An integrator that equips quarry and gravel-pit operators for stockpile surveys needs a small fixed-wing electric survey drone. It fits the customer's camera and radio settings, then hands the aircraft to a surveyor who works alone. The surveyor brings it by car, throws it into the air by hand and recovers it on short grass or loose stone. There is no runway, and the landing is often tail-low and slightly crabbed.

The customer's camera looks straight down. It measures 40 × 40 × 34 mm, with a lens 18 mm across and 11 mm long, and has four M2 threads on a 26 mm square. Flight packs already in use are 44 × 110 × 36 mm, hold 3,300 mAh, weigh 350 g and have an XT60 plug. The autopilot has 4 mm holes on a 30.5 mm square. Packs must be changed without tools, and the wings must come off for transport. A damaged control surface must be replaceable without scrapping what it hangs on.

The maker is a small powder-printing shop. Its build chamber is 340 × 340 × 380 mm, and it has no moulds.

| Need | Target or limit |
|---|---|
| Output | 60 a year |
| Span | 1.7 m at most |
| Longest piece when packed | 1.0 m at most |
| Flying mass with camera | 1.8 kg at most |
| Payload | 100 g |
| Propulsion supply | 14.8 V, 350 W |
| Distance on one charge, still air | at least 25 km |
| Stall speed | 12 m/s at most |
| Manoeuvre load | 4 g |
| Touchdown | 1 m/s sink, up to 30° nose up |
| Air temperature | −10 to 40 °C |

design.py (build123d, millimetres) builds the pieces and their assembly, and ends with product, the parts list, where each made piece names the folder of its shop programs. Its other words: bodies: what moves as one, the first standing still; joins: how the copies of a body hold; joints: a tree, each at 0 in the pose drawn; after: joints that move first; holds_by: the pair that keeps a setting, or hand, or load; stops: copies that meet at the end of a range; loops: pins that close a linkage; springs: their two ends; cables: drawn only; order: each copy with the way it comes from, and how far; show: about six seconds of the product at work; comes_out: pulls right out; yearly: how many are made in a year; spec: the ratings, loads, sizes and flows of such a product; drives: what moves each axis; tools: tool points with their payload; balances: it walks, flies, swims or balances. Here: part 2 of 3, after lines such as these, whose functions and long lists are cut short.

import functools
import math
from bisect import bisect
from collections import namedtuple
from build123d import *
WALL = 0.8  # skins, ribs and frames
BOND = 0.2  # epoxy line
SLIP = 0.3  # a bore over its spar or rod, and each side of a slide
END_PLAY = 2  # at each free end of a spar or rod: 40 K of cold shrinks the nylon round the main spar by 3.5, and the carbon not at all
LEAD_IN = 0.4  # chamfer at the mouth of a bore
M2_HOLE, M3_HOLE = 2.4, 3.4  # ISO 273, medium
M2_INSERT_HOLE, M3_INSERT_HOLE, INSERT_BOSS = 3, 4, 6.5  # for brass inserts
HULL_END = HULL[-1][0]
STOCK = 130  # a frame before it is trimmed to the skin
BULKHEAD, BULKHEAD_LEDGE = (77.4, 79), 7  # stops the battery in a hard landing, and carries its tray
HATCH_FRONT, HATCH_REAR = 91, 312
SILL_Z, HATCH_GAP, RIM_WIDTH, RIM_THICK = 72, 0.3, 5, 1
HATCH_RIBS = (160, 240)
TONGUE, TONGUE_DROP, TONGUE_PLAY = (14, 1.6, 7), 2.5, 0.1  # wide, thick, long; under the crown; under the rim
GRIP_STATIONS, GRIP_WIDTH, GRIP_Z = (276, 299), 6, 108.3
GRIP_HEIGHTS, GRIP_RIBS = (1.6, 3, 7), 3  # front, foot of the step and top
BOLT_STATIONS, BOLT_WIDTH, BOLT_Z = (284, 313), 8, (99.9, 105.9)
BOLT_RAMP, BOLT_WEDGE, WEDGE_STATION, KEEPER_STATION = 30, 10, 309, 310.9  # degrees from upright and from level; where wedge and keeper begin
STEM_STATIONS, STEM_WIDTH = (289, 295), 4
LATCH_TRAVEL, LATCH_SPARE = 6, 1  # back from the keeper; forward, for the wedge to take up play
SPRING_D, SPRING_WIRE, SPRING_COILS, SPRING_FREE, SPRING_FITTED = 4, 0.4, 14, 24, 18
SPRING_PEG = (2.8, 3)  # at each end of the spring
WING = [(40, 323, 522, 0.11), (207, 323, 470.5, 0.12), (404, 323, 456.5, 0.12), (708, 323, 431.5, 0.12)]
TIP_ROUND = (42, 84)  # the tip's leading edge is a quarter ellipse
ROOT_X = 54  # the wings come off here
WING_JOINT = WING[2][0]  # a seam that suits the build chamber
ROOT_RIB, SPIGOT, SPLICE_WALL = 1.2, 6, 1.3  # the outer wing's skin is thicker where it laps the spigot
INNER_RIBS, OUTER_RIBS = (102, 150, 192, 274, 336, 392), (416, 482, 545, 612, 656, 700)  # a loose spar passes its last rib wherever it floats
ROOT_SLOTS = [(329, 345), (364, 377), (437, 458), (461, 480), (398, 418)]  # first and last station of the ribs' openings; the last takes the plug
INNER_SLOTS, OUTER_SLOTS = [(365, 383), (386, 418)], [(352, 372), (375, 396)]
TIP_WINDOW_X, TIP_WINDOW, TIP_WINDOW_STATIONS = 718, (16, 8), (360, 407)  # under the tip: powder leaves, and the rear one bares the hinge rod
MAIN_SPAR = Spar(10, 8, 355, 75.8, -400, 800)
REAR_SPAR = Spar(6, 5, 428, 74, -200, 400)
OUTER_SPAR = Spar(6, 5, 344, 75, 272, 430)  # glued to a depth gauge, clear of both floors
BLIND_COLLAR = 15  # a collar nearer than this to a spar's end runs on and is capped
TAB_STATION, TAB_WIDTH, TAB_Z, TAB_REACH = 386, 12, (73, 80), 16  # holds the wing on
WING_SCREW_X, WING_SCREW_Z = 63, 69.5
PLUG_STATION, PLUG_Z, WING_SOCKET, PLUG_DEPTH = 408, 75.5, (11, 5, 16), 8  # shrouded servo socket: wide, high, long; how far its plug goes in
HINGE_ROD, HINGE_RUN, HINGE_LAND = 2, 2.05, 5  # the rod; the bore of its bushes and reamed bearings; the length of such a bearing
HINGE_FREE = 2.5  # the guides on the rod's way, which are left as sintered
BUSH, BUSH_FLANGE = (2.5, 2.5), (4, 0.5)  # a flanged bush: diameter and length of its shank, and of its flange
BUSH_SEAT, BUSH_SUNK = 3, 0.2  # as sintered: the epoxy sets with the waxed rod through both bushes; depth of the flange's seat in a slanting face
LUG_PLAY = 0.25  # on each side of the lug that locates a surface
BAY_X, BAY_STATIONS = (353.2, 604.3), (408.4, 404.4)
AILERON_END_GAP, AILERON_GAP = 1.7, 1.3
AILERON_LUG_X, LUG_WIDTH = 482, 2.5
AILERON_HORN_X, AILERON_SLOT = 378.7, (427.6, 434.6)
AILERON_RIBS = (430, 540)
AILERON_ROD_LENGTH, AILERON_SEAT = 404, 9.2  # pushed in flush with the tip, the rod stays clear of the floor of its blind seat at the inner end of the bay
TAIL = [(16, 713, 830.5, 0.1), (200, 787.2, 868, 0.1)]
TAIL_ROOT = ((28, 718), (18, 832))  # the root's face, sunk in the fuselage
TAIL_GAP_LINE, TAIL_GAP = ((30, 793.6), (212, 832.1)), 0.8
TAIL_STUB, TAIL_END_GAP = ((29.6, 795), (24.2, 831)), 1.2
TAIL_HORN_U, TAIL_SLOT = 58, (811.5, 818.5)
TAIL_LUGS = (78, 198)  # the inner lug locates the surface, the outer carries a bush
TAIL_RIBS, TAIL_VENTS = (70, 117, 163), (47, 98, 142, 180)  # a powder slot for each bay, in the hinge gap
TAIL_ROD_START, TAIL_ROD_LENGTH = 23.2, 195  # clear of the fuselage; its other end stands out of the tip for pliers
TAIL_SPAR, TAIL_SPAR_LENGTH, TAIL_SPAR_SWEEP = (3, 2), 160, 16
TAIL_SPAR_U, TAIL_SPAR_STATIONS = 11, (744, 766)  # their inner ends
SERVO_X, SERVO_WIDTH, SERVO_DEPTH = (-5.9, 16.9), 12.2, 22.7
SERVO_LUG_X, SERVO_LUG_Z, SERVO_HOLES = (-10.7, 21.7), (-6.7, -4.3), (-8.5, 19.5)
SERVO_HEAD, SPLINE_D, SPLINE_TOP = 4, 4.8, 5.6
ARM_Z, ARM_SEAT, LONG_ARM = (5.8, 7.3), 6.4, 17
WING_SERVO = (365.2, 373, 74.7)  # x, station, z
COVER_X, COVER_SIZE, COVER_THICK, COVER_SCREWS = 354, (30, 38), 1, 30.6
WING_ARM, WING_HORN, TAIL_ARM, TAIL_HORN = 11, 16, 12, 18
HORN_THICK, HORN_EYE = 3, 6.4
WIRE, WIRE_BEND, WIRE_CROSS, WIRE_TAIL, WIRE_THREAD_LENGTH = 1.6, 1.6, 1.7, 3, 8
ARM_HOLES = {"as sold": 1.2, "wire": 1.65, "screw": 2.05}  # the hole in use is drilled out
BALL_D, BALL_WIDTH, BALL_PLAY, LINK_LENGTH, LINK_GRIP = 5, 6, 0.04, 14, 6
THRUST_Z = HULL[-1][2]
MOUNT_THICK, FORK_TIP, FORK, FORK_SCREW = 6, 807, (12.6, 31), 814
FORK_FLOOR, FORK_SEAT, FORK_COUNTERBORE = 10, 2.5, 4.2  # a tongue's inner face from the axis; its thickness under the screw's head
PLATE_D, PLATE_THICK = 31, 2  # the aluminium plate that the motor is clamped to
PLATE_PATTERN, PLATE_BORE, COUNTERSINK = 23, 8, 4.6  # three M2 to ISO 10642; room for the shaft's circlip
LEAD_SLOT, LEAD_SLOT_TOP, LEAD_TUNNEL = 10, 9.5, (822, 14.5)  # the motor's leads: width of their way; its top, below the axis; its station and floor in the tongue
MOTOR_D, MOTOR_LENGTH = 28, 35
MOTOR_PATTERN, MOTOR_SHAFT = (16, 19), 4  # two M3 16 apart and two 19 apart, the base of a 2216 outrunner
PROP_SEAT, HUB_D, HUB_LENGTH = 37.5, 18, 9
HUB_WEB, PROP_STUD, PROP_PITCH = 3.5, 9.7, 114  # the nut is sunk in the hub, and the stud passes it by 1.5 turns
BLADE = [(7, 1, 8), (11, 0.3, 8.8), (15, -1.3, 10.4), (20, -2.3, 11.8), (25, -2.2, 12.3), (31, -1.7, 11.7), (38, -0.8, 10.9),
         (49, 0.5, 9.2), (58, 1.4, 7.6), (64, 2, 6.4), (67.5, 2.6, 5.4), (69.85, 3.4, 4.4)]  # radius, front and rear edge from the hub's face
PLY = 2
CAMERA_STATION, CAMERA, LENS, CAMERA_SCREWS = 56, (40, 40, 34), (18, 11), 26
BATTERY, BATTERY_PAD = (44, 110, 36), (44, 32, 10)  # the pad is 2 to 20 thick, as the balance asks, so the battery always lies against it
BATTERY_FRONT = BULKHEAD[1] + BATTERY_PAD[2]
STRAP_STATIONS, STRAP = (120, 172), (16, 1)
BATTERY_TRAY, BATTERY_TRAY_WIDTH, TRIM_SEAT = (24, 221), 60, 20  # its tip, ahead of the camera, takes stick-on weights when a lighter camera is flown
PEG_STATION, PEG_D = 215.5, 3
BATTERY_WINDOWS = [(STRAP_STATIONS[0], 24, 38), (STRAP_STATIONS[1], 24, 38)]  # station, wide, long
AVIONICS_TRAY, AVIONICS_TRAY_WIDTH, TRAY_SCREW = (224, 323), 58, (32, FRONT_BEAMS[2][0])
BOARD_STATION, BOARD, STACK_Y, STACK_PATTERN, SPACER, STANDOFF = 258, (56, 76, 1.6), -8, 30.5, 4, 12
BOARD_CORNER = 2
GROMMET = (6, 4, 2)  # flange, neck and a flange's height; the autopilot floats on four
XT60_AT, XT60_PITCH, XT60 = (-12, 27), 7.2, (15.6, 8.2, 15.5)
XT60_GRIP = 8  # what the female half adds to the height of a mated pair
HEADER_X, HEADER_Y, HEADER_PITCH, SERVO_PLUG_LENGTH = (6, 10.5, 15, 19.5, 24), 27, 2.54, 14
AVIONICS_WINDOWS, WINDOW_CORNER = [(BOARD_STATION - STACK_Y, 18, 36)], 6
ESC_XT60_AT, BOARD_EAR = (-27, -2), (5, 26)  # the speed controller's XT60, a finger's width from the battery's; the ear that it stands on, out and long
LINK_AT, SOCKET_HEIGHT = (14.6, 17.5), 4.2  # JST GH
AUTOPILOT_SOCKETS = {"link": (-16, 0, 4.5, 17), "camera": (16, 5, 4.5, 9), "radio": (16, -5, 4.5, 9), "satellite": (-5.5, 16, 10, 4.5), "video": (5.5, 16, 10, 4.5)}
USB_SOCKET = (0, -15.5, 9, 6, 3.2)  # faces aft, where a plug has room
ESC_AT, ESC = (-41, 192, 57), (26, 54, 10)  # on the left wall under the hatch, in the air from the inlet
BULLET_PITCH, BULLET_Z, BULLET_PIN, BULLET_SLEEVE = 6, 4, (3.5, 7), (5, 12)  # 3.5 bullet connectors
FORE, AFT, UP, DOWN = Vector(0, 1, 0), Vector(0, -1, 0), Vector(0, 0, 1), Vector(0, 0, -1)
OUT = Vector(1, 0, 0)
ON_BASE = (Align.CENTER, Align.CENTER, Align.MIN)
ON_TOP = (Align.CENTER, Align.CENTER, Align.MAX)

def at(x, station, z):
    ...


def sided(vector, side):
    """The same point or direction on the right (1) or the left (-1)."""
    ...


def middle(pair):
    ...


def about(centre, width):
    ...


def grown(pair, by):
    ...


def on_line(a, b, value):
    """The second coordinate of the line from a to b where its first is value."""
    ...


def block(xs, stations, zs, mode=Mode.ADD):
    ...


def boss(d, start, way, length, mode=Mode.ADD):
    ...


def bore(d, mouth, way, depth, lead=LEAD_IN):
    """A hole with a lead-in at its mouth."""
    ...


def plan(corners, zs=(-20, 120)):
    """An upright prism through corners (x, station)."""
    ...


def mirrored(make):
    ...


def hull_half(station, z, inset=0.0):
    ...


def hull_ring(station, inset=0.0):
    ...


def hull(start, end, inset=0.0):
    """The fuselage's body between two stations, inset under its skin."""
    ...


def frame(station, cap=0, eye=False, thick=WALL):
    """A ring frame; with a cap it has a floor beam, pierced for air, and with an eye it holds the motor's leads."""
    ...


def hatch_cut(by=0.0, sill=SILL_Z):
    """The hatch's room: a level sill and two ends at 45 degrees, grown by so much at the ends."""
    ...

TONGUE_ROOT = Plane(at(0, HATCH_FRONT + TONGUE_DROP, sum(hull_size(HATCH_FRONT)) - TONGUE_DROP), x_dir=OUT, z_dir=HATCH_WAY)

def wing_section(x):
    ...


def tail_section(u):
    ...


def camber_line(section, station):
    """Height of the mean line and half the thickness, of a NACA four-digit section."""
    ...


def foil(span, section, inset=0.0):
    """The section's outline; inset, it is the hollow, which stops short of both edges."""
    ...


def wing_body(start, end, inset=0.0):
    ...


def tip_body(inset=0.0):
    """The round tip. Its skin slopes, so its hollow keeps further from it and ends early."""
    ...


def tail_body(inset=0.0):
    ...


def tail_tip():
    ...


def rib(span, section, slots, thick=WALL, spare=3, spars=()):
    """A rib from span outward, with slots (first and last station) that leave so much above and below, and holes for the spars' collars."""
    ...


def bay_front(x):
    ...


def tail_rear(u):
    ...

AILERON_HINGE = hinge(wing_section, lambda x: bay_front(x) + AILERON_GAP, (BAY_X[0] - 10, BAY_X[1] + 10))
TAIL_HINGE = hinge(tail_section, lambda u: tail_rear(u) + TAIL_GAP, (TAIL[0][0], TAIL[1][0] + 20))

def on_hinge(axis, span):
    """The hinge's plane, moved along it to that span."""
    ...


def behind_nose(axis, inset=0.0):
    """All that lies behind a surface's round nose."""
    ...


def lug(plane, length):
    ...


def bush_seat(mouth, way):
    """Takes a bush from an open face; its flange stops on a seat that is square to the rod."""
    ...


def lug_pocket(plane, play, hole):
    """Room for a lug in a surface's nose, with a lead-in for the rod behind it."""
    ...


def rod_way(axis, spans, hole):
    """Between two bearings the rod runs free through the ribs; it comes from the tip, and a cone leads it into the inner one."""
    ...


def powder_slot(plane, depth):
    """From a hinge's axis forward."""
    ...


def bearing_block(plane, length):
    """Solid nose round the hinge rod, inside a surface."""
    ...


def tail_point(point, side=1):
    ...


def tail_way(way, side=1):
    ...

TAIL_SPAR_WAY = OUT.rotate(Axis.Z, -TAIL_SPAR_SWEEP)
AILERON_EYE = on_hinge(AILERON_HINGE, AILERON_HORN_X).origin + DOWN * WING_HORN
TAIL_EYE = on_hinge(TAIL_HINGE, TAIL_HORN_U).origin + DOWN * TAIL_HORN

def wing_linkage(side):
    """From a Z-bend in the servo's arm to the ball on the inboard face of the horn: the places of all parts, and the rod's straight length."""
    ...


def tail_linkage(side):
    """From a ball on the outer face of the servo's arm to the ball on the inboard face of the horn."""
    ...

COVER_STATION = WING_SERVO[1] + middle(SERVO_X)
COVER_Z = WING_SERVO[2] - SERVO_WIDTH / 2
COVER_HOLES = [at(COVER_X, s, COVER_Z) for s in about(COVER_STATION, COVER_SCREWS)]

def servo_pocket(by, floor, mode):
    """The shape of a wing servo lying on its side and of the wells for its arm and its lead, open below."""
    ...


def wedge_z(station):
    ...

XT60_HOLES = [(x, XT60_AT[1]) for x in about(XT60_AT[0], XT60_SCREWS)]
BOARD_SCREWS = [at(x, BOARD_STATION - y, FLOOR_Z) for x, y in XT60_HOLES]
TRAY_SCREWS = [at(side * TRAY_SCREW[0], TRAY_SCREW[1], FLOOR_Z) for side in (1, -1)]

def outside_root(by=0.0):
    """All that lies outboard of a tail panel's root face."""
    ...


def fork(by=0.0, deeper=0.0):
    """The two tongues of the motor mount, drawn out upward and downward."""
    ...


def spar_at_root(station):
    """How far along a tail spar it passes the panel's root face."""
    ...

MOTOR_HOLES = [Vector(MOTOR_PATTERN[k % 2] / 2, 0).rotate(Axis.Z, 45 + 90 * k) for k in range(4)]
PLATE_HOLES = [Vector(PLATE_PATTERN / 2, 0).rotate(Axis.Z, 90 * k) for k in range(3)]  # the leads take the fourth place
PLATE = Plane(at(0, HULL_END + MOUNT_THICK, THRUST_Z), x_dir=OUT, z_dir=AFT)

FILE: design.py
def make_motor_mount():
    face = HULL_END + MOUNT_THICK
    with BuildPart() as ring_part:
        with BuildSketch(Plane.XZ.offset(HULL_END)):
            add(Face(hull_ring(HULL_END, 0.2)))
        extrude(amount=MOUNT_THICK)
        chamfer(ring_part.edges().sort_by(Axis.Y)[0], 0.6)
    with BuildPart() as mount:
        add(hull(FORK_TIP - 2, HULL_END))
        add(fork(), mode=Mode.INTERSECT)
        add(ring_part.part)
        with BuildSketch(PLATE):  # the motor's screws and leads touch no nylon here
            Circle(MOTOR_PATTERN[0] / 2 - 0.5)
            with Locations(*MOTOR_HOLES):
                Circle(3.1)
            Rectangle(LEAD_SLOT, PLATE_D, align=(Align.CENTER, Align.MAX))
        extrude(amount=-MOUNT_THICK, mode=Mode.SUBTRACT)
        block(about(0, LEAD_SLOT), (LEAD_TUNNEL[0], face), (THRUST_Z - LEAD_TUNNEL[1], THRUST_Z), Mode.SUBTRACT)
        for place in PLATE_HOLES:
            boss(M2_INSERT_HOLE, PLATE.from_local_coords(place), FORE, 5, Mode.SUBTRACT)
        for way in (UP, DOWN):
            seat = at(0, FORK_SCREW, THRUST_Z) + way * (FORK_FLOOR + FORK_SEAT)
            boss(FORK_COUNTERBORE, seat, way, 10, Mode.SUBTRACT)
            boss(M2_HOLE, seat, -way, FORK_SEAT, Mode.SUBTRACT)
    return mount.part


def make_motor_plate():
    with BuildPart() as plate:
        with BuildSketch():
            Circle(PLATE_D / 2)
            with Locations((0, -LEAD_SLOT_TOP)):
                RectangleRounded(LEAD_SLOT, PLATE_D, 1.5, align=(Align.CENTER, Align.MAX), mode=Mode.SUBTRACT)
            Circle(PLATE_BORE / 2, mode=Mode.SUBTRACT)
            with Locations(*MOTOR_HOLES):
                Circle(M3_HOLE / 2, mode=Mode.SUBTRACT)
        extrude(amount=PLATE_THICK)
        with Locations(*[place + UP * PLATE_THICK for place in PLATE_HOLES]):
            CounterSinkHole(M2_HOLE / 2, COUNTERSINK / 2, counter_sink_angle=90)
    return plate.part


# ---------------------------------------------------------------- hatch

SPRING_SEAT = BOLT_STATIONS[0] - SPRING_FITTED


def make_hatch():
    with BuildPart() as inside:
        for station in HATCH_RIBS:
            frame(station)
        with Locations(TONGUE_ROOT):
            with Locations((0, 2, 0)):
                Box(TONGUE[0], TONGUE[1] + 5.4, 5, align=ON_BASE)
        block(about(0, BOLT_WIDTH + 2.4), (SPRING_SEAT - 1.5, HATCH_REAR), (BOLT_Z[0] - 1, STOCK))
    with BuildPart() as room:
        add(hull(HATCH_FRONT - 3, HATCH_REAR + 3, WALL))
        add(hatch_cut(-HATCH_GAP - RIM_THICK, SILL_Z + RIM_THICK), mode=Mode.INTERSECT)
        add(hull(HATCH_FRONT - 4, HATCH_REAR + 4, RIM_WIDTH + 0.2))
        add(inside.part, mode=Mode.SUBTRACT)
    with BuildPart() as tongue:
        Box(TONGUE[0], TONGUE[1], TONGUE[2] + 1, align=ON_TOP)
        chamfer(tongue.edges().group_by(Axis.Z)[0], LEAD_IN)
    with BuildPart() as hatch:
        add(hull(HATCH_FRONT - 2, HATCH_REAR + 2))
        add(hatch_cut(-HATCH_GAP), mode=Mode.INTERSECT)
        add(room.part, mode=Mode.SUBTRACT)
        add(TONGUE_ROOT.offset(1) * tongue.part)
        for station in HATCH_RIBS:  # ears that centre it between the sills
            x = hull_half(station - 3, SILL_Z, RIM_WIDTH) - SLIP
            with BuildSketch(Plane.XZ.offset(station)):
                Polygon((x - 2.5, SILL_Z - 3), (x - 1, SILL_Z - 3), (x, SILL_Z - 1.5), (x, SILL_Z + 0.2), (x + 2, SILL_Z + 0.2),
                        (x + 1, SILL_Z + 4), (x - 2.5, SILL_Z + 4), align=None)
                mirror(about=Plane.YZ)
            extrude(amount=2, both=True)
        block(about(0, BOLT_WIDTH + 2 * SLIP), (BOLT_STATIONS[0] - LATCH_TRAVEL - 2 * SLIP, HATCH_REAR + 2), (BOLT_Z[0], BOLT_Z[1] + SLIP), Mode.SUBTRACT)
        boss(SPRING_D + 2 * SLIP, at(0, SPRING_SEAT, middle(BOLT_Z)), AFT, SPRING_FITTED, Mode.SUBTRACT)  # guides the spring
        boss(SPRING_PEG[0], at(0, SPRING_SEAT, middle(BOLT_Z)), AFT, SPRING_PEG[1])
        block(about(0, STEM_WIDTH + 2 * SLIP), (STEM_STATIONS[0] - LATCH_TRAVEL, STEM_STATIONS[1] + LATCH_SPARE), (BOLT_Z[1], STOCK), Mode.SUBTRACT)
    return hatch.part


def make_latch_bolt():
    """Its ramp lets the hatch be pressed shut; the spring then drives its wedge under the keeper, which pulls the hatch down."""
    (front, tip), (low, high) = BOLT_STATIONS, BOLT_Z
    nose = wedge_z(tip) - 0.4
    knee, knee_z = tip - (nose - middle(BOLT_Z)) * math.tan(math.radians(BOLT_RAMP)), middle(BOLT_Z)  # below it the bolt follows the hatch's end
    with BuildPart() as bolt:
        with BuildSketch(Plane.YZ):
            Polygon((-WEDGE_STATION, high), (-tip, wedge_z(tip)), (-tip, nose), (-knee, knee_z), (knee_z - low - knee, low),
                    (-front, low), (-front, high), align=None)
        extrude(amount=BOLT_WIDTH / 2, both=True)
        chamfer(bolt.edges().group_by(Axis.Y)[-1], LEAD_IN)
        boss(SPRING_PEG[0], at(0, front, middle(BOLT_Z)), FORE, SPRING_PEG[1])
        block(about(0, STEM_WIDTH + 2 * BOND), grown(STEM_STATIONS, BOND), (low + 1, high), Mode.SUBTRACT)
    return bolt.part


def make_latch_grip():
    (front, rear), step = GRIP_STATIONS, middle(GRIP_STATIONS)
    toe, foot, top = (GRIP_Z + height for height in GRIP_HEIGHTS)
    with BuildPart() as grip:
        with BuildSketch(Plane.YZ):
            Polygon((-rear, GRIP_Z), (-front, GRIP_Z), (-front, toe), (-step, foot), (-step, top), (-rear, top), align=None)
        extrude(amount=GRIP_WIDTH / 2, both=True)
        chamfer(grip.edges().group_by(Axis.Z)[-1], 1)
        for k in range(1, GRIP_RIBS + 1):
            station = front + k * (step - front) / (GRIP_RIBS + 1)
            boss(1.4, at(-GRIP_WIDTH / 2, station, on_line((front, toe), (step, foot), station)), OUT, GRIP_WIDTH)
        block(about(0, STEM_WIDTH), STEM_STATIONS, (BOLT_Z[0] + 1, GRIP_Z))
    return grip.part


def tube(d, inner, length):
    with BuildPart() as part:
        with BuildSketch():
            Circle(d / 2)
            if inner:
                Circle(inner / 2, mode=Mode.SUBTRACT)
        extrude(amount=length)
    return part.part


def spar_stock(d, inner, length):
    """Carbon tube or rod, with both ends chamfered."""
    with BuildPart() as stock:
        Cylinder(d / 2, length, align=ON_BASE)
        chamfer(stock.edges().filter_by(GeomType.CIRCLE), 0.3)
        if inner:
            Cylinder(inner / 2, length, align=ON_BASE, mode=Mode.SUBTRACT)
    return stock.part


def make_latch_spring():
    return tube(SPRING_D, SPRING_D - 2 * SPRING_WIRE, SPRING_FITTED)


# ---------------------------------------------------------------- wings

def aileron_bay(by=0.0):
    x0, x1 = grown(BAY_X, by)
    return plan([(x0, bay_front(x0) - by), (x1, bay_front(x1) - by), (x1, 480), (x0, 480)])


def spars_at(x):
    return [spar for spar in (MAIN_SPAR, REAR_SPAR, OUTER_SPAR) if spar.start <= x <= spar.start + spar.length]


def wing_rib(x):
    section = wing_section(x)
    if x == ROOT_X:
        return rib(x, section, ROOT_SLOTS, ROOT_RIB, spars=spars_at(x))
    rear = min(section.trail - 40, bay_front(x) - 4 if BAY_X[0] < x < BAY_X[1] else section.trail)
    slots = [(first, min(last, rear)) for first, last in (INNER_SLOTS if x < WING_JOINT else OUTER_SLOTS)]
    slots += ROOT_SLOTS[:1] if x < OUTER_SPAR.start else []
    slots += [(ROOT_SLOTS[2][0], rear + 5)] if rear > ROOT_SLOTS[2][0] + 6 else []
    thick = ROOT_RIB if x in (INNER_RIBS[-1], OUTER_RIBS[0]) else WALL  # the ribs next to the splice take the spar's pry
    return rib(x - thick / 2, section, slots, thick, spars=spars_at(x))


def spar_collar(spar, x):
    """Carries a spar in a rib, with a lead-in on the side it comes from; the last one is blind and keeps it in, with room for the cold."""
    way = -1 if spar.start > 0 and x < WING_JOINT else 1
    mouth, length = (x, 8) if x == ROOT_X else (x - 3 * way, 6)
    depth = abs(spar.start + spar.length * (way > 0) - mouth) + END_PLAY
    blind = depth < BLIND_COLLAR
    wall = ROOT_RIB if blind and spar is OUTER_SPAR else WALL  # the outer spar's ends pry on theirs
    with BuildPart() as sleeve:
        boss(spar.d + SLIP + 2 * wall, at(mouth, spar.station, spar.z), OUT * way, depth + wall if blind else length)
        bore(spar.d + SLIP, at(mouth, spar.station, spar.z), OUT * way, depth)
    return sleeve.part


def wing_ribs(spans):
    return [wing_rib(x) for x in spans] + [spar_collar(spar, x) for x in spans for spar in spars_at(x)]


AILERON_ROD = on_hinge(AILERON_HINGE, BAY_X[0]).offset(END_PLAY - AILERON_SEAT)
OUTER_SEAT = OUTER_RIBS[-3] + 1 - BAY_X[1]  # the rod's outer seat reaches through the next rib


def hinge_seat(x, way):
    """Where the hinge rod enters the wing at an end of the aileron's bay: mouth and direction."""
    return on_hinge(AILERON_HINGE, x).origin, AILERON_ROD.z_dir * way


WING_BUSHES = [hinge_seat(x, way) for x, way in zip(grown(BAY_X, BUSH_SUNK), (-1, 1))]


@functools.cache
def make_right_inner_wing():
    mouth, way = hinge_seat(BAY_X[0], -1)
    below, end = COVER_Z - 8, WING_JOINT + SPIGOT
    with BuildPart() as inside:
        block((ROOT_X, ROOT_X + TAB_REACH + 1.3), about(TAB_STATION, TAB_WIDTH + 2.6), (TAB_Z[0] - 1.2, TAB_Z[1] + 1.3))
        boss(9, at(WING_SCREW_X, TAB_STATION, TAB_Z[0]), DOWN, 10)
        block(about(COVER_X, COVER_SIZE[0] + 2.2), about(COVER_STATION, COVER_SIZE[1] + 2.2), (below, COVER_Z + WALL))
        servo_pocket(0.2 + WALL, below, Mode.ADD)
        block(about(COVER_X + 5, 34), about(COVER_STATION - 1, 26), (COVER_Z + SERVO_WIDTH + 0.6, 95))
        for place in COVER_HOLES:
            boss(INSERT_BOSS, place, UP, 5.8)
        boss(BUSH_SEAT + 2, mouth, way, AILERON_SEAT + 1.5)
        boss(MAIN_SPAR.d + SLIP, at(ROOT_X, MAIN_SPAR.station, MAIN_SPAR.z), OUT, MAIN_SPAR.length, Mode.SUBTRACT)
        add([aileron_bay(WALL), *wing_ribs((ROOT_X, *INNER_RIBS))])
    with BuildPart() as spigot:
        rings = [(WING_JOINT - 1, 0), (end - 1.5, 0), (end, 0.3)]  # it tapers at its end
        add(Solid.make_loft([foil(x, wing_section(x), SPLICE_WALL + BOND + lead) for x, lead in rings], ruled=True))
        add(aileron_bay(WALL + BOND), mode=Mode.SUBTRACT)
    with BuildPart() as room:
        add(wing_body(WING_JOINT - 2.5, end + 1, SPLICE_WALL + BOND + 1.1))
        add(aileron_bay(2 * WALL + BOND), mode=Mode.SUBTRACT)
        add(wing_body(ROOT_X - 1, WING_JOINT - 2, WALL))
        add(inside.part, mode=Mode.SUBTRACT)
    with BuildPart() as wing:
        add(wing_body(ROOT_X, WING_JOINT))
        add(aileron_bay(), mode=Mode.SUBTRACT)
        add(spigot.part)
        add(room.part, mode=Mode.SUBTRACT)
        bush_seat(*WING_BUSHES[0])
        boss(HINGE_FREE, mouth, way, AILERON_SEAT, Mode.SUBTRACT)
        with BuildPart(mode=Mode.SUBTRACT):
            block((ROOT_X, ROOT_X + TAB_REACH + 0.5), about(TAB_STATION, TAB_WIDTH + 2 * SLIP), (TAB_Z[0], TAB_Z[1] + SLIP))
            boss(M3_HOLE, at(WING_SCREW_X, TAB_STATION, TAB_Z[0]), DOWN, 10)
            boss(6, at(WING_SCREW_X, TAB_STATION, WING_SCREW_Z), DOWN, 10)
            block(about(COVER_X, COVER_SIZE[0] + 2 * SLIP), about(COVER_STATION, COVER_SIZE[1] + 2 * SLIP), (below, COVER_Z))
            servo_pocket(0.2, below, Mode.ADD)
            block(about(WING_SERVO[0] - SERVO_DEPTH, 4), about(WING_SERVO[1] - 4, 14), about(WING_SERVO[2], 8))  # passes the servo's plug
            for place in COVER_HOLES:
                boss(M2_INSERT_HOLE, place, UP, 5)
    return wing.part


@functools.cache
def make_right_outer_wing():
    mouth, way = hinge_seat(BAY_X[1], 1)
    guides = [on_hinge(AILERON_HINGE, x) for x in OUTER_RIBS[-2:]]  # lead the hinge rod in from the tip
    with BuildPart() as inside:
        boss(BUSH_SEAT + 2, mouth, way, OUTER_SEAT)
        with Locations(*guides):
            Box(6, 20, 3)
        add([aileron_bay(WALL), *wing_ribs(OUTER_RIBS)])
    with BuildPart() as wing:
        add(wing_body(WING_JOINT, WING[-1][0]))
        add(tip_body())
        add(aileron_bay(), mode=Mode.SUBTRACT)
        with BuildPart(mode=Mode.SUBTRACT):
            add(wing_body(WING_JOINT - 1, OUTER_RIBS[0] + 1, SPLICE_WALL))
            add(wing_body(OUTER_RIBS[0], WING[-1][0], WALL))
            add(tip_body(WALL))
            add(inside.part, mode=Mode.SUBTRACT)
        lug(on_hinge(AILERON_HINGE, AILERON_LUG_X), middle(AILERON_HINGE[1]) + AILERON_GAP + WALL / 2)
        bush_seat(*WING_BUSHES[1])
        bore(HINGE_FREE, mouth + way * OUTER_SEAT, -way, OUTER_SEAT, 0.6)
        for guide in guides:
            bore(HINGE_FREE, guide.offset(1.5).origin, -way, 3.5, 1)
        boss(HINGE_ROD + 2 * BOND, on_hinge(AILERON_HINGE, TIP_WINDOW_X).origin, way, TIP_ROUND[0], Mode.SUBTRACT)  # the tip guides the rod, and takes its dab of glue
        with BuildSketch(Plane.XY.offset(guides[-1].origin.Z)):
            with Locations(*[(TIP_WINDOW_X, -station) for station in TIP_WINDOW_STATIONS]):
                SlotOverall(*TIP_WINDOW)
        extrude(amount=-10, mode=Mode.SUBTRACT)
    return wing.part


def make_left_inner_wing():
    return mirrored(make_right_inner_wing)


def make_left_outer_wing():
    return mirrored(make_right_outer_wing)


def horn_slot(span, stations, by, mode):
    block(about(span, HORN_THICK + 2 * BOND + 2 * by), grown(stations, by), (-20, 120), mode)


@functools.cache
def make_right_aileron():
    x0, x1 = grown(BAY_X, -AILERON_END_GAP)
    with BuildPart() as inside:
        for x in (x0, *AILERON_RIBS, x1 - WALL):
            front = -on_hinge(AILERON_HINGE, x).origin.Y + 4.5
            add(rib(x, wing_section(x), [(front, front + 8)], spare=2))
        for x in (x0, AILERON_LUG_X, x1):
            bearing_block(on_hinge(AILERON_HINGE, x), 2 * HINGE_LAND)
        horn_slot(AILERON_HORN_X, AILERON_SLOT, 1, Mode.ADD)
    with BuildPart() as aileron:
        add(wing_body(x0, x1))
        add(behind_nose(AILERON_HINGE), mode=Mode.INTERSECT)
        with BuildPart(mode=Mode.SUBTRACT):
            add(wing_body(x0 - 1, x1 + 1, WALL))
            add(behind_nose(AILERON_HINGE, WALL), mode=Mode.INTERSECT)
            add(inside.part, mode=Mode.SUBTRACT)
        bore(HINGE_RUN, on_hinge(AILERON_HINGE, x1 + BOND).origin, -AILERON_ROD.z_dir, AILERON_ROD_LENGTH, LEAD_IN + BOND)
        middle_bearing = on_hinge(AILERON_HINGE, AILERON_LUG_X)  # it only steadies the rod, and keeps its printed play
        boss(HINGE_FREE, middle_bearing.offset(-2 * HINGE_LAND).origin, AILERON_ROD.z_dir, 4 * HINGE_LAND, Mode.SUBTRACT)
        lug_pocket(middle_bearing, LUG_PLAY, HINGE_FREE)
        rod_way(AILERON_HINGE, (x0 + HINGE_LAND, AILERON_LUG_X - 2 * HINGE_LAND), HINGE_RUN)
        rod_way(AILERON_HINGE, (AILERON_LUG_X + HINGE_LAND, x1 - 2 * HINGE_LAND), HINGE_FREE)
        horn_slot(AILERON_HORN_X, AILERON_SLOT, 0, Mode.SUBTRACT)
    return aileron.part


def make_left_aileron():
    return mirrored(make_right_aileron)


def make_servo_cover():
    with BuildPart() as cover:
        with BuildSketch():
            RectangleRounded(*COVER_SIZE, 1)
            with GridLocations(0, COVER_SCREWS, 1, 2):
                Circle(M2_HOLE / 2, mode=Mode.SUBTRACT)
        extrude(amount=-COVER_THICK)
    return cover.part


# ---------------------------------------------------------------- tail

def stub_edge(station):
    return on_line(*(corner[::-1] for corner in TAIL_STUB), station)


def ruddervator_room(front, inboard):
    """All behind the tail panel's rear face and outboard of its stub, grown forward and inboard."""
    u = stub_edge(tail_rear(TAIL_STUB[0][0]) - front) - inboard
    return plan([(u, tail_rear(u) - front), (230, tail_rear(230) - front), (230, 890), (stub_edge(890) - inboard, 890)], (-20, 20))


TAIL_ROD = on_hinge(TAIL_HINGE, TAIL_ROD_START)
RUDDERVATOR_ROOT = stub_edge(TAIL_STUB[0][1]) + TAIL_END_GAP
STUB_FACE = stub_edge(-on_hinge(TAIL_HINGE, TAIL_STUB[0][0]).origin.Y)  # where the hinge rod enters the stub

TAIL_BUSHES = [(plane.origin, -TAIL_ROD.z_dir) for plane in (on_hinge(TAIL_HINGE, STUB_FACE - BUSH_SUNK), on_hinge(TAIL_HINGE, TAIL_LUGS[1]).offset(LUG_WIDTH / 2))]


def tail_spar_collars(station):
    """Start and length of the collars that carry a spar in the root and the ribs; the last is blind, with room for the cold."""
    start = at(TAIL_SPAR_U, station, 0)
    spans = ((TAIL_ROOT[1][0], 15), *((u - 2.5, 6 + END_PLAY * (u == TAIL_RIBS[-1])) for u in TAIL_RIBS))
    return [(start + TAIL_SPAR_WAY * ((u - TAIL_SPAR_U) / TAIL_SPAR_WAY.X), length) for u, length in spans]


def make_tail_panel():
    with BuildPart() as inside:
        for u in TAIL_RIBS:
            first, second = (s + (u - TAIL_SPAR_U) * math.tan(math.radians(TAIL_SPAR_SWEEP)) for s in TAIL_SPAR_STATIONS)
            add(rib(u, tail_section(u), [(first + 5, second - 5)], spare=2.2))
        for station in TAIL_SPAR_STATIONS:
            for start, length in tail_spar_collars(station):
                boss(TAIL_SPAR[0] + 2, start, TAIL_SPAR_WAY, length)
        add(ruddervator_room(WALL + BOND, 12))
        for u in TAIL_LUGS:  # ties each lug to both skins
            with Locations(on_hinge(TAIL_HINGE, u)):
                Box(max(TAIL_HINGE[1]) + 5, 20, LUG_WIDTH + 2, align=(Align.MAX, Align.CENTER, Align.CENTER))
    with BuildPart() as panel:
        add(tail_body())
        add(tail_tip())
        add(outside_root(), mode=Mode.INTERSECT)
        add(ruddervator_room(0, 0), mode=Mode.SUBTRACT)
        with BuildPart(mode=Mode.SUBTRACT):
            add(tail_body(WALL))
            add(outside_root(-ROOT_RIB), mode=Mode.INTERSECT)
            add(inside.part, mode=Mode.SUBTRACT)
        for station in TAIL_SPAR_STATIONS:
            mouth = spar_at_root(station) - LEAD_IN
            bore(TAIL_SPAR[0] + 2 * BOND, at(TAIL_SPAR_U, station, 0) + TAIL_SPAR_WAY * mouth, TAIL_SPAR_WAY, TAIL_SPAR_LENGTH + END_PLAY - mouth, 2 * LEAD_IN)
            for start, _ in tail_spar_collars(station)[1:]:
                bore(TAIL_SPAR[0] + 2 * BOND, start, TAIL_SPAR_WAY, 2 * LEAD_IN)
        with BuildSketch(Plane.YZ.offset(TAIL[0][0])):  # lets the powder out
            with Locations((-middle(TAIL_SPAR_STATIONS) - 3.5, 0), (-TAIL_SPAR_STATIONS[0] + 7, 0)):
                SlotOverall(11, 5)
        extrude(amount=14, mode=Mode.SUBTRACT)
        for u in TAIL_VENTS:
            powder_slot(on_hinge(TAIL_HINGE, u), max(TAIL_HINGE[1]) + TAIL_GAP + 2)
        for u in TAIL_LUGS:
            lug(on_hinge(TAIL_HINGE, u), max(TAIL_HINGE[1]) + TAIL_GAP + WALL / 2)
        for mouth, way in TAIL_BUSHES:
            bush_seat(mouth, way)
        boss(HINGE_FREE, *TAIL_BUSHES[0], 14, Mode.SUBTRACT)
    return panel.part


def make_ruddervator():
    with BuildPart() as inside:
        for u in (RUDDERVATOR_ROOT, TAIL_LUGS[0]):
            bearing_block(on_hinge(TAIL_HINGE, u), 2 * HINGE_LAND)
        bearing_block(on_hinge(TAIL_HINGE, TAIL_LUGS[1]).offset(HINGE_LAND), 4 * HINGE_LAND)  # it runs into the solid tip
        for u in TAIL_RIBS[1:2]:
            front = -on_hinge(TAIL_HINGE, u).origin.Y + 3
            add(rib(u, tail_section(u), [(front, front + 8)], spare=2))
        horn_slot(TAIL_HORN_U, TAIL_SLOT, 1, Mode.ADD)
    with BuildPart() as surface:
        add(tail_body())
        add(tail_tip())
        add(behind_nose(TAIL_HINGE), mode=Mode.INTERSECT)
        add(ruddervator_room(2, -TAIL_END_GAP), mode=Mode.INTERSECT)
        with BuildPart(mode=Mode.SUBTRACT):
            add(tail_body(WALL))
            add(behind_nose(TAIL_HINGE, WALL), mode=Mode.INTERSECT)
            add(inside.part, mode=Mode.SUBTRACT)
        boss(HINGE_RUN, TAIL_ROD.origin, TAIL_ROD.z_dir, TAIL_ROD_LENGTH, Mode.SUBTRACT)
        middle_bearing = on_hinge(TAIL_HINGE, TAIL_LUGS[0])  # it only steadies the rod, and keeps its printed play
        boss(HINGE_FREE, middle_bearing.offset(-2 * HINGE_LAND).origin, TAIL_ROD.z_dir, 4 * HINGE_LAND, Mode.SUBTRACT)
        lug_pocket(middle_bearing, LUG_PLAY, HINGE_FREE)
        lug_pocket(on_hinge(TAIL_HINGE, TAIL_LUGS[1]), BUSH_FLANGE[1] + 2 * LUG_PLAY, HINGE_RUN)
        for inner, outer, hole in zip((RUDDERVATOR_ROOT, TAIL_LUGS[0]), TAIL_LUGS, (HINGE_RUN, HINGE_FREE)):
            rod_way(TAIL_HINGE, (inner + HINGE_LAND * TAIL_ROD.z_dir.X, outer - 2 * HINGE_LAND), hole)
        for u in TAIL_VENTS:
            powder_slot(on_hinge(TAIL_HINGE, u), max(TAIL_HINGE[1]) + 1)
        horn_slot(TAIL_HORN_U, TAIL_SLOT, 0, Mode.SUBTRACT)
    return surface.part


def horn(section, eye, slot):
    """A flat horn about its eye (x aft, y up): its shoulder lies on the underside and its tang fills the slot."""
    def skin(station, face):
        z, half = camber_line(section, station)
        return station + eye.Y, z + face * half - BOND - eye.Z
    first, last = grown(slot, -BOND)
    with BuildPart() as part:
        with BuildSketch():
            Circle(HORN_EYE / 2)
            Polygon((-2.4, 2), (2, -2.4), skin(last + 4, -1.6), skin(last + 4, -1), skin(last, -1), skin(last, 1), skin(first, 1), skin(first, -1),
                    skin(4 - eye.Y, -1), align=None)
            Circle(1.1, mode=Mode.SUBTRACT)
        extrude(amount=HORN_THICK / 2, both=True)
        chamfer(part.faces().sort_by(Axis.Y)[-1].edges(), 0.3)
    return part.part


def make_aileron_horn():
    return horn(wing_section(AILERON_HORN_X), AILERON_EYE, AILERON_SLOT)


def make_tail_horn():
    return horn(tail_section(TAIL_HORN_U), TAIL_EYE, TAIL_SLOT)


def make_aileron_pushrod():
    """Wire with a Z-bend about the origin, where it passes the servo's arm along z, and a thread at its far end."""
    start, knee = Vector(-WIRE_BEND - WIRE_TAIL, 0, -WIRE_CROSS / 2 - WIRE_BEND), Vector(WIRE_BEND, 0, WIRE_CROSS / 2 + WIRE_BEND)
    with BuildPart() as rod:
        with BuildLine() as path:
            Line(start, start + OUT * WIRE_TAIL)
            TangentArc(start + OUT * WIRE_TAIL, DOWN * WIRE_CROSS / 2, tangent=OUT)
            Line(DOWN * WIRE_CROSS / 2, UP * WIRE_CROSS / 2)
            TangentArc(UP * WIRE_CROSS / 2, knee, tangent=UP)
            Line(knee, knee + OUT * wing_linkage(1).straight)
        with BuildSketch(Plane(start, z_dir=OUT)):
            Circle(WIRE / 2)
        sweep(path=path.wire())
    return rod.part


def make_right_tail_pushrod():
    return tube(WIRE, 0, tail_linkage(1).straight)


def make_left_tail_pushrod():
    return tube(WIRE, 0, tail_linkage(-1).straight)


# ---------------------------------------------------------------- trays and power board

STACK_STATION = BOARD_STATION - STACK_Y
STACK_HOLES = [(x, y) for x in about(0, STACK_PATTERN) for y in about(0, STACK_PATTERN)]  # the 30.5 pattern of autopilots
CAMERA_HOLES = [(x, y) for x in about(0, CAMERA_SCREWS) for y in about(0, CAMERA_SCREWS)]
STRAP_X = BATTERY[0] / 2 + STRAP[1] / 2


def make_battery_tray():
    (front, rear), half, tongue = BATTERY_TRAY, BATTERY_TRAY_WIDTH / 2, CAMERA[0] / 2
    with BuildPart() as tray:
        with BuildSketch() as outline:
            Polygon((0, -rear), (half, -rear), (half, -BATTERY_FRONT - 18), (tongue, -BULKHEAD[1] - 3), (tongue, CAMERA[1] / 2 - CAMERA_STATION - 6),
                    (TRIM_SEAT / 2, -front), (0, -front), align=None)
            mirror(about=Plane.YZ)
            fillet(outline.vertices().filter_by(lambda v: abs(v.X) > 1), 2)
            with Locations((0, -CAMERA_STATION)):
                Circle(LENS[0] / 2 + 0.5, mode=Mode.SUBTRACT)
                with Locations(*CAMERA_HOLES):
                    Circle(M2_HOLE / 2, mode=Mode.SUBTRACT)
            with Locations(*[(side * STRAP_X, -s) for s in STRAP_STATIONS for side in (1, -1)]):
                SlotOverall(STRAP[0] + 4, 3, rotation=90, mode=Mode.SUBTRACT)
            with Locations((0, -PEG_STATION)):
                Circle(PEG_D / 2 + SLIP, mode=Mode.SUBTRACT)
            for station, *size in BATTERY_WINDOWS:
                with Locations((0, -station)):
                    RectangleRounded(*size, WINDOW_CORNER, mode=Mode.SUBTRACT)
        extrude(amount=PLY)
    return tray.part


def make_battery_pad():
    with BuildPart() as pad:
        with BuildSketch():
            RectangleRounded(*BATTERY_PAD[:2], 3)
        extrude(amount=BATTERY_PAD[2])
    return pad.part


def make_avionics_tray():
    with BuildPart() as tray:
        with BuildSketch():
            with Locations((0, -middle(AVIONICS_TRAY))):
                RectangleRounded(AVIONICS_TRAY_WIDTH, AVIONICS_TRAY[1] - AVIONICS_TRAY[0], 2)
            with Locations((0, -TRAY_SCREW[1])):
                SlotOverall(2 * TRAY_SCREW[0] + 8, 10)
            with Locations((0, -STACK_STATION)):
                with Locations(*STACK_HOLES):
                    Circle(M3_HOLE / 2, mode=Mode.SUBTRACT)
            for places, hole in ((BOARD_SCREWS, M3_HOLE), (TRAY_SCREWS, M2_HOLE)):
                with Locations(*[(place.X, place.Y) for place in places]):
                    Circle(hole / 2, mode=Mode.SUBTRACT)
            for station, *size in AVIONICS_WINDOWS:
                with Locations((0, -station)):
                    RectangleRounded(*size, WINDOW_CORNER, mode=Mode.SUBTRACT)
        extrude(amount=PLY)
    return tray.part


def make_power_board():
    with BuildPart() as board:
        with BuildSketch() as outline:
            Rectangle(*BOARD[:2])
            with Locations((-BOARD[0] / 2, ESC_XT60_AT[1])):
                Rectangle(2 * BOARD_EAR[0], BOARD_EAR[1])
            fillet(outline.vertices(), BOARD_CORNER)
            with Locations(*[(x, y + STACK_Y) for x, y in STACK_HOLES], *XT60_HOLES):
                Circle(1.6, mode=Mode.SUBTRACT)
            with Locations(*[(x, XT60_AT[1]) for x in about(XT60_AT[0], XT60_PITCH)], *[(ESC_XT60_AT[0], y) for y in about(ESC_XT60_AT[1], XT60_PITCH)]):  # XT60
                Circle(2.25, mode=Mode.SUBTRACT)
            with Locations(*[(x, HEADER_Y + k * HEADER_PITCH) for x in HEADER_X for k in (-1, 0, 1)]):  # 2.54 servo headers
                Circle(0.5, mode=Mode.SUBTRACT)
        extrude(amount=BOARD[2])
    return board.part


# ---------------------------------------------------------------- bought parts, to their usual sizes

def spline_outline(by=0.0):
    return [Vector(SPLINE_D / 2 + by - 0.25 * (k % 2), 0).rotate(Axis.Z, 9 * k) for k in range(40)]


def make_servo_case():
    with BuildPart() as case:
        with Locations((middle(SERVO_X), 0)):
            Box(SERVO_X[1] - SERVO_X[0], SERVO_WIDTH, SERVO_DEPTH, align=ON_TOP)
        fillet(case.edges().filter_by(Axis.Z), 0.8)
        with Locations((middle(SERVO_X), 0, SERVO_LUG_Z[0])):
            Box(SERVO_LUG_X[1] - SERVO_LUG_X[0], SERVO_WIDTH - 0.4, SERVO_LUG_Z[1] - SERVO_LUG_Z[0], align=ON_BASE)
        with BuildSketch():
            Circle(5.7)
            with Locations((5.9, 0)):
                Circle(2.7)
        extrude(amount=SERVO_HEAD)
        with Locations(*[(x, 0) for x in SERVO_HOLES]):
            Cylinder(1.2, 20, mode=Mode.SUBTRACT)
        with Locations((0, 0, -2)):
            Cylinder(SPLINE_D / 2 + 0.05, 8, align=ON_BASE, mode=Mode.SUBTRACT)
            Cylinder(4.55, 2.1, align=ON_BASE, mode=Mode.SUBTRACT)
    return case.part


def make_servo_output():
    with BuildPart() as output:
        with Locations((0, 0, -1.95)):
            Cylinder(4.5, 2, align=ON_BASE)
            Cylinder(SPLINE_D / 2, SERVO_HEAD + 2.15, align=ON_BASE)
        with BuildSketch(Plane.XY.offset(SERVO_HEAD)):
            Polygon(*spline_outline(-0.05), align=None)
        extrude(amount=SPLINE_TOP - SERVO_HEAD)
        boss(2, UP * SPLINE_TOP, DOWN, 6, Mode.SUBTRACT)
    return output.part


def servo_arm(arms, radius, hole):
    """Arms (angle, length, radii of holes) on a splined hub; the first has its hole at that radius drilled out."""
    with BuildPart() as arm:
        with BuildSketch(Plane.XY.offset(ARM_Z[0])):
            for angle, length, holes in arms:
                with Locations(Rot(0, 0, angle)):
                    Polygon((0, -2.6), (length - 2, -2), (length - 2, 2), (0, 2.6), align=None)
                    with Locations((length - 2, 0)):
                        Circle(2)
                    with Locations(*[(r, 0) for r in holes]):
                        Circle(ARM_HOLES["as sold"] / 2, mode=Mode.SUBTRACT)
            with Locations((radius, 0)):
                Circle(hole / 2, mode=Mode.SUBTRACT)
        extrude(amount=ARM_Z[1] - ARM_Z[0])
        boss(6.8, UP * ARM_Z[1], DOWN, ARM_Z[1] - SERVO_HEAD - 0.2)
        with BuildSketch(Plane.XY.offset(SERVO_HEAD)):
            Polygon(*spline_outline(-0.03), align=None)
        extrude(amount=SPLINE_TOP - SERVO_HEAD, mode=Mode.SUBTRACT)
        boss(4.3, UP * ARM_SEAT, UP, 2, Mode.SUBTRACT)
        boss(2.2, UP * ARM_SEAT, DOWN, 2, Mode.SUBTRACT)
    return arm.part


def make_single_arm():
    return servo_arm([(0, WING_ARM + 2, (WING_ARM - 3, WING_ARM))], WING_ARM, ARM_HOLES["wire"])


def make_cross_arm():
    short, long = (TAIL_ARM + 2, (TAIL_ARM - 3, TAIL_ARM)), (LONG_ARM, (LONG_ARM - 8, LONG_ARM - 5, LONG_ARM - 2))
    return servo_arm([(0, *short), (90, *long), (180, *short), (270, *long)], TAIL_ARM, ARM_HOLES["screw"])


def make_hinge_bush():
    """Its shank points along z from the face under its flange."""
    with BuildPart() as bush:
        Cylinder(BUSH[0] / 2, BUSH[1], align=ON_BASE)
        Cylinder(BUSH_FLANGE[0] / 2, BUSH_FLANGE[1], align=ON_TOP)
        bore(HINGE_RUN, DOWN * BUSH_FLANGE[1], UP, BUSH[1] + BUSH_FLANGE[1], 0.3)
    return bush.part


def make_link_ball():
    with BuildPart() as ball:
        Sphere(BALL_D / 2)
        Cylinder(1.4, BALL_WIDTH)
        Cylinder(1.03, BALL_WIDTH, mode=Mode.SUBTRACT)
    return ball.part


def make_link_socket():
    with BuildPart() as socket:
        with BuildSketch():
            Circle(BALL_D / 2 + 1.1)
            Rectangle(7, 3, align=(Align.MIN, Align.CENTER))
        extrude(amount=1.15, both=True)
        boss(3.6, OUT * LINK_LENGTH, -OUT, LINK_LENGTH - 6)
        Sphere((BALL_D + BALL_PLAY) / 2, mode=Mode.SUBTRACT)
        boss(WIRE, OUT * LINK_LENGTH, -OUT, LINK_GRIP + 1.5, Mode.SUBTRACT)
    return socket.part


def turned(profile):
    """Revolves a profile (radius, z) about z."""
    with BuildSketch(Plane.XZ) as half:
        Polygon(*profile, align=None)
    revolve(half.sketch, Axis.Z)


def make_motor_stator():
    """Base, bearing tube with its two ball bearings, and twelve wound teeth; z runs aft from the mounting face."""
    r = MOTOR_D / 2
    with BuildPart() as stator:
        turned([(4, 0), (12, 0), (r, 4.5), (r, 6), (5, 6), (5, 29), (MOTOR_SHAFT / 2 + 0.03, 29), (MOTOR_SHAFT / 2 + 0.03, 1.5), (4, 1.5)])
        with BuildSketch(Plane.XY.offset(10)):
            Circle(11)
            Circle(10.2, mode=Mode.SUBTRACT)
            with PolarLocations(10.6, 12, 15):
                Rectangle(2, 1.2, mode=Mode.SUBTRACT)
            with PolarLocations(7.5, 12):
                Rectangle(6, 1.6)
        extrude(amount=16)
        with BuildSketch(Plane.XY.offset(8.5)):
            with PolarLocations(8.2, 12):
                RectangleRounded(3.4, 3.2, 0.8)
        extrude(amount=19)
        with Locations(*MOTOR_HOLES):
            Cylinder(1.5, 6, align=ON_BASE, mode=Mode.SUBTRACT)
    return stator.part


def make_motor_rotor():
    """Bell with fourteen magnets and six vents, shaft with its circlip, and the M5 propeller stud."""
    r, top, shaft = MOTOR_D / 2, MOTOR_LENGTH, MOTOR_SHAFT / 2
    with BuildPart() as rotor:
        turned([(0, 0.2), (shaft, 0.2), (shaft, 0.8), (3.4, 0.8), (3.4, 1.45), (shaft, 1.45), (shaft, 29.05), (4, 29.05), (4, top - 3), (10.5, top - 3),
                (r - 1.2, top - 5.5), (r - 1.2, 6.4), (r, 6.4), (r, top - 3.5), (r - 2, top), (7, top), (7, PROP_SEAT), (2.5, PROP_SEAT),
                (2.5, PROP_SEAT + PROP_STUD), (0, PROP_SEAT + PROP_STUD)])
        with PolarLocations(12.1, 14):
            with Locations((0, 0, 10)):
                Box(1.7, 4, 16, align=ON_BASE)
        with PolarLocations(9.3, 6):
            with Locations((0, 0, top)):
                Cylinder(2, 5, align=ON_TOP, mode=Mode.SUBTRACT)
    return rotor.part


def blade():
    """It pushes when it turns anticlockwise as seen from behind, the way that keeps a right-hand nut tight."""
    outlines = []
    for radius, front, rear in BLADE:
        angle = min(math.atan(PROP_PITCH / (2 * math.pi * radius)), math.radians(42))
        thick = on_line((0, 2.8), (BLADE[-1][0], 0.6), radius)
        chord = (rear - front) / math.sin(angle)
        plane = Plane((radius, 0, (front + rear) / 2), x_dir=(0, -math.cos(angle), math.sin(angle)), z_dir=-OUT)
        points = [(chord / 2 * math.cos(t), thick / 2 * math.sin(t) * (1 - 0.45 * math.cos(t)) - 0.03 * chord * math.sin(t) ** 2) for t in (k * math.pi / 6 for k in range(12))]
        outlines.append(plane * Wire([Edge.make_spline([Vector(p) for p in points], periodic=True, parameters=list(range(13)))]))
    return Solid.make_loft(outlines)


def make_propeller():
    with BuildPart() as propeller:
        Cylinder(HUB_D / 2, HUB_LENGTH, align=ON_BASE)
        with PolarLocations(0, 2):
            add(blade())
        Cylinder(2.55, HUB_LENGTH, align=ON_BASE, mode=Mode.SUBTRACT)
        boss(12.5, UP * HUB_WEB, UP, HUB_LENGTH, Mode.SUBTRACT)
    return propeller.part


def make_propeller_nut():
    with BuildPart() as nut:
        Cylinder(5.2, 1, align=ON_BASE)
        with BuildSketch():
            RegularPolygon(4, 6, major_radius=False)
        extrude(amount=3.8)
        Cylinder(3.7, 5, align=ON_BASE)
        Cylinder(2.5, 5, align=ON_BASE, mode=Mode.SUBTRACT)
    return nut.part


def make_battery():
    with BuildPart() as battery:
        Box(*BATTERY, align=ON_BASE)
        fillet(battery.edges(), 2)
    return battery.part


def make_battery_strap():
    with BuildPart() as strap:
        with BuildSketch(Plane.XZ):
            with Locations((0, (BATTERY[2] - PLY) / 2)):
                RectangleRounded(BATTERY[0] + 2 * STRAP[1], BATTERY[2] + PLY + 2 * STRAP[1], 2)
                RectangleRounded(BATTERY[0], BATTERY[2] + PLY, 1, mode=Mode.SUBTRACT)
        extrude(amount=STRAP[0] / 2, both=True)
    return strap.part


def make_camera():
    with BuildPart() as camera:
        Box(*CAMERA, align=ON_BASE)
        fillet(camera.edges().filter_by(Axis.Z), 5)
        chamfer(camera.edges().group_by(Axis.Z)[-1], 1.5)
        Cylinder(LENS[0] / 2, LENS[1], align=ON_TOP)
        boss(LENS[0] - 4, DOWN * LENS[1], UP, 1, Mode.SUBTRACT)
        with Locations(*CAMERA_HOLES):
            Cylinder(1, 5, align=ON_BASE, mode=Mode.SUBTRACT)
    return camera.part


def module(size, parts):
    """A bought board of that size with parts (x, y, wide, long, high) on it."""
    with BuildSketch() as outline:
        RectangleRounded(*size[:2], 2)
    extrude(outline.sketch, size[2])
    for x, y, *body in parts:
        with Locations((x, y, size[2])):
            Box(*body, align=ON_BASE)


def make_autopilot():
    with BuildPart() as autopilot:
        chips = [(0, 0, 10, 10, 1.5), (0, 9, 3, 3, 1), (6, -8, 2.5, 2.5, 1), USB_SOCKET]
        module((37, 37, BOARD[2]), chips + [(*socket, SOCKET_HEIGHT) for socket in AUTOPILOT_SOCKETS.values()])
        with Locations(*STACK_HOLES):
            Cylinder(GROMMET[1] / 2, 4, mode=Mode.SUBTRACT)
    return autopilot.part


def make_grommet():
    flange, neck, high = GROMMET[0] / 2, GROMMET[1] / 2, GROMMET[2]
    top = BOARD[2] + high
    with BuildPart() as grommet:
        turned([(1.5, -high), (flange, -high), (flange, 0), (neck, 0), (neck, BOARD[2]), (flange, BOARD[2]), (flange, top), (1.5, top)])
    return grommet.part


def make_speed_controller():
    with BuildPart() as controller:
        Box(ESC[0], ESC[1], ESC[2] - 2, align=ON_BASE)
        fillet(controller.edges().filter_by(Axis.Y), 2)
        with Locations((0, -4, ESC[2] - 2)):
            with GridLocations(3, 0, 7, 1):
                Box(1.2, 32, 2, align=ON_BASE)
        for k in (-1, 0, 1):
            boss(BULLET_PIN[0], at(k * BULLET_PITCH, ESC[1] / 2, BULLET_Z), FORE, BULLET_PIN[1] + 1, Mode.SUBTRACT)
    return controller.part


def make_bullet_plug():
    with BuildPart() as plug:
        Cylinder(BULLET_PIN[0] / 2, BULLET_PIN[1], align=ON_TOP)
        chamfer(plug.edges().sort_by(Axis.Z)[0], LEAD_IN)
        Cylinder(BULLET_SLEEVE[0] / 2, BULLET_SLEEVE[1], align=ON_BASE)
    return plug.part


def make_bullet_socket():
    with BuildPart() as socket:
        Cylinder(BULLET_SLEEVE[0] / 2, BULLET_SLEEVE[1] + 2, align=ON_TOP)
        bore(BULLET_PIN[0], Vector(), DOWN, BULLET_PIN[1] + 1)
    return socket.part


def antenna(size):
    """A dipole printed on a strip of board, with the joint of its coaxial lead in the middle."""
    with BuildPart() as strip:
        module(size, [(0, 0, 4, 3, 1.4)])
    return strip.part


def make_satellite_receiver():
    with BuildPart() as receiver:
        module((22, 22, 3), [(0, 0, 18, 18, 4)])
    return receiver.part


def make_radio_receiver():
    with BuildPart() as receiver:
        module((12, 18, 1.6), [(0, 2, 5, 5, 1), (0, -5, 3, 3, 1.5)])
    return receiver.part


def make_video_transmitter():
    with BuildPart() as transmitter:
        module((20, 24, 1.6), [(0, 1, 16, 16, 3), (6, -9.5, 3, 3, 1.5)])
    return transmitter.part


def xt60_outline(by=0.0):
    a, b = XT60[0] / 2 - by, XT60[1] / 2 - by
    return [(-a, 2.5 - b), (2.5 - a, -b), (a, -b), (a, b), (2.5 - a, b), (-a, b - 2.5)]


def xt60_male():
    """Two pins in a keyed shroud, standing on its back."""
    with BuildSketch() as body:
        Polygon(*xt60_outline(), align=None)
    extrude(body.sketch, XT60[2])
    with BuildSketch(Plane.XY.offset(XT60[2])) as shroud:
        Polygon(*xt60_outline(0.8), align=None)
    extrude(shroud.sketch, -7.5, mode=Mode.SUBTRACT)
    with GridLocations(XT60_PITCH, 0, 2, 1):
        Cylinder(1.75, XT60[2] - 1, align=ON_BASE)


def xt60_female():
    """Two sleeves in a keyed nose, standing on its back; it is the live half of a pair."""
    with BuildSketch() as body:
        Polygon(*xt60_outline(), align=None)
    extrude(body.sketch, XT60_GRIP)
    with BuildSketch(Plane.XY.offset(XT60_GRIP)) as nose:
        Polygon(*xt60_outline(0.9), align=None)
    extrude(nose.sketch, 7.3)
    with Locations((0, 0, XT60_GRIP)):
        with GridLocations(XT60_PITCH, 0, 2, 1):
            Cylinder(1.75, 8, align=ON_BASE, mode=Mode.SUBTRACT)


def solder_pins():
    with GridLocations(XT60_PITCH, 0, 2, 1):
        Cylinder(2.15, 3, align=ON_TOP)


def make_battery_socket():
    with BuildPart() as socket:
        xt60_male()
        solder_pins()
    return socket.part


def make_battery_plug():
    with BuildPart() as plug:
        xt60_female()
    return plug.part


def make_controller_socket():
    with BuildPart() as socket:
        xt60_female()
        solder_pins()
    return socket.part


def make_controller_plug():
    with BuildPart() as plug:
        xt60_male()
    return plug.part


def make_servo_header():
    with BuildPart() as header:
        Box(HEADER_PITCH, 3 * HEADER_PITCH, 2.5, align=ON_BASE)
        with Locations((0, 0, -3)):
            with GridLocations(0, HEADER_PITCH, 1, 3):
                Cylinder(0.42, 11.5, align=ON_BASE)
    return header.part


def plug_outline(by=0.0):
    """A 2.54 servo plug, keyed by two bevelled edges."""
    a, b = HEADER_PITCH / 2 + by, 3 * HEADER_PITCH / 2 + by
    return [(-a, -b), (a - 0.6, -b), (a, 0.6 - b), (a, b - 0.6), (a - 0.6, b), (-a, b)]


def make_servo_plug():
    with BuildPart() as plug:
        with BuildSketch():
            Polygon(*plug_outline(), align=None)
        extrude(amount=SERVO_PLUG_LENGTH)
        with GridLocations(0, HEADER_PITCH, 1, 3):
            Cylinder(0.42, 7, align=ON_BASE, mode=Mode.SUBTRACT)
    return plug.part


def make_wing_socket():
    """Three pins in a keyed shroud with a bevelled mouth."""
    with BuildPart() as socket:
        Box(WING_SOCKET[1], WING_SOCKET[0], WING_SOCKET[2], align=ON_TOP)
        with BuildSketch():
            Polygon(*plug_outline(0.05), align=None)
        extrude(amount=-PLUG_DEPTH, mode=Mode.SUBTRACT)
        chamfer(socket.faces().sort_by(Axis.Z)[-1].inner_wires()[0].edges(), LEAD_IN)
        with Locations((0, 0, -PLUG_DEPTH)):
            with GridLocations(0, HEADER_PITCH, 1, 3):
                Cylinder(0.42, 6, align=ON_BASE)
    return socket.part


def make_standoff():
    with BuildPart() as standoff:
        with BuildSketch():
            RegularPolygon(2.75, 6, major_radius=False)
            Circle(1.5, mode=Mode.SUBTRACT)
        extrude(amount=STANDOFF)
    return standoff.part


def make_lock_nut():
    with BuildPart() as nut:
        with BuildSketch():
            RegularPolygon(2, 6, major_radius=False)
        extrude(amount=1.6)
        Cylinder(1.8, 2.2, align=ON_BASE)
        Cylinder(1, 2.2, align=ON_BASE, mode=Mode.SUBTRACT)
    return nut.part


def insert(d, length):
    with BuildPart() as bush:
        Cylinder((d + 1) / 2, length, align=ON_TOP)
        Cylinder(d / 2, length, align=ON_TOP, mode=Mode.SUBTRACT)
    return bush.part


def cap_screw(d, length, head, key):
    with BuildPart() as screw:
        Cylinder(head / 2, d, align=ON_BASE)
        chamfer(screw.edges().sort_by(Axis.Z)[-1], d / 10)
        Cylinder(d / 2, length, align=ON_TOP)
        with BuildSketch(Plane.XY.offset(d)):
            RegularPolygon(key / 2, 6, major_radius=False)
        extrude(amount=-d / 2, mode=Mode.SUBTRACT)
    return screw.part


def countersunk_screw(d, length, head, key):
    with BuildPart() as screw:
        turned([(0, 0), (head / 2, 0), (d / 2, (d - head) / 2), (d / 2, -length), (0, -length)])
        with BuildSketch():
            RegularPolygon(key / 2, 6, major_radius=False)
        extrude(amount=-d / 2, mode=Mode.SUBTRACT)
    return screw.part


def pan_screw(d, length, head, high):
    with BuildPart() as screw:
        Cylinder(head / 2, high, align=ON_BASE)
        fillet(screw.edges().sort_by(Axis.Z)[-1], high / 2)
        Cylinder(d / 2, length, align=ON_TOP)
        with Locations((0, 0, high)):
            for angle in (0, 90):
                Box(head / 2, head / 8, high / 2, rotation=(0, 0, angle), align=ON_TOP, mode=Mode.SUBTRACT)
    return screw.part


# ---------------------------------------------------------------- the whole aircraft

SIDES = (1, -1)  # right, left
LINKAGES = [wing_linkage(1), wing_linkage(-1), tail_linkage(1), tail_linkage(-1)]
SURFACES = ["right aileron", "left aileron", "right ruddervator", "left ruddervator"]
HINGES = [(sided(AILERON_ROD.origin, side), sided(AILERON_ROD.z_dir, side)) for side in SIDES] + \
         [(tail_point(TAIL_ROD.origin, side), tail_way(TAIL_ROD.z_dir, side)) for side in SIDES]
HORNS = [Plane(sided(AILERON_EYE, side), x_dir=AFT, z_dir=-OUT) for side in SIDES] + \
        [Plane(tail_point(TAIL_EYE, side), x_dir=AFT, z_dir=AFT.cross(tail_way(UP, side))) for side in SIDES]
BUSHES = [(sided(mouth, side), sided(way, side)) for side in SIDES for mouth, way in WING_BUSHES] + \
         [(tail_point(mouth, side), tail_way(way, side)) for side in SIDES for mouth, way in TAIL_BUSHES]
ARM_BALLS = [Plane(links.pivot, z_dir=links.servo.z_dir) for links in LINKAGES[2:]]
MOTOR = PLATE.offset(PLATE_THICK)
FORK_FLOORS = [Plane(at(0, FORK_SCREW, THRUST_Z) + way * FORK_FLOOR, z_dir=way) for way in (UP, DOWN)]
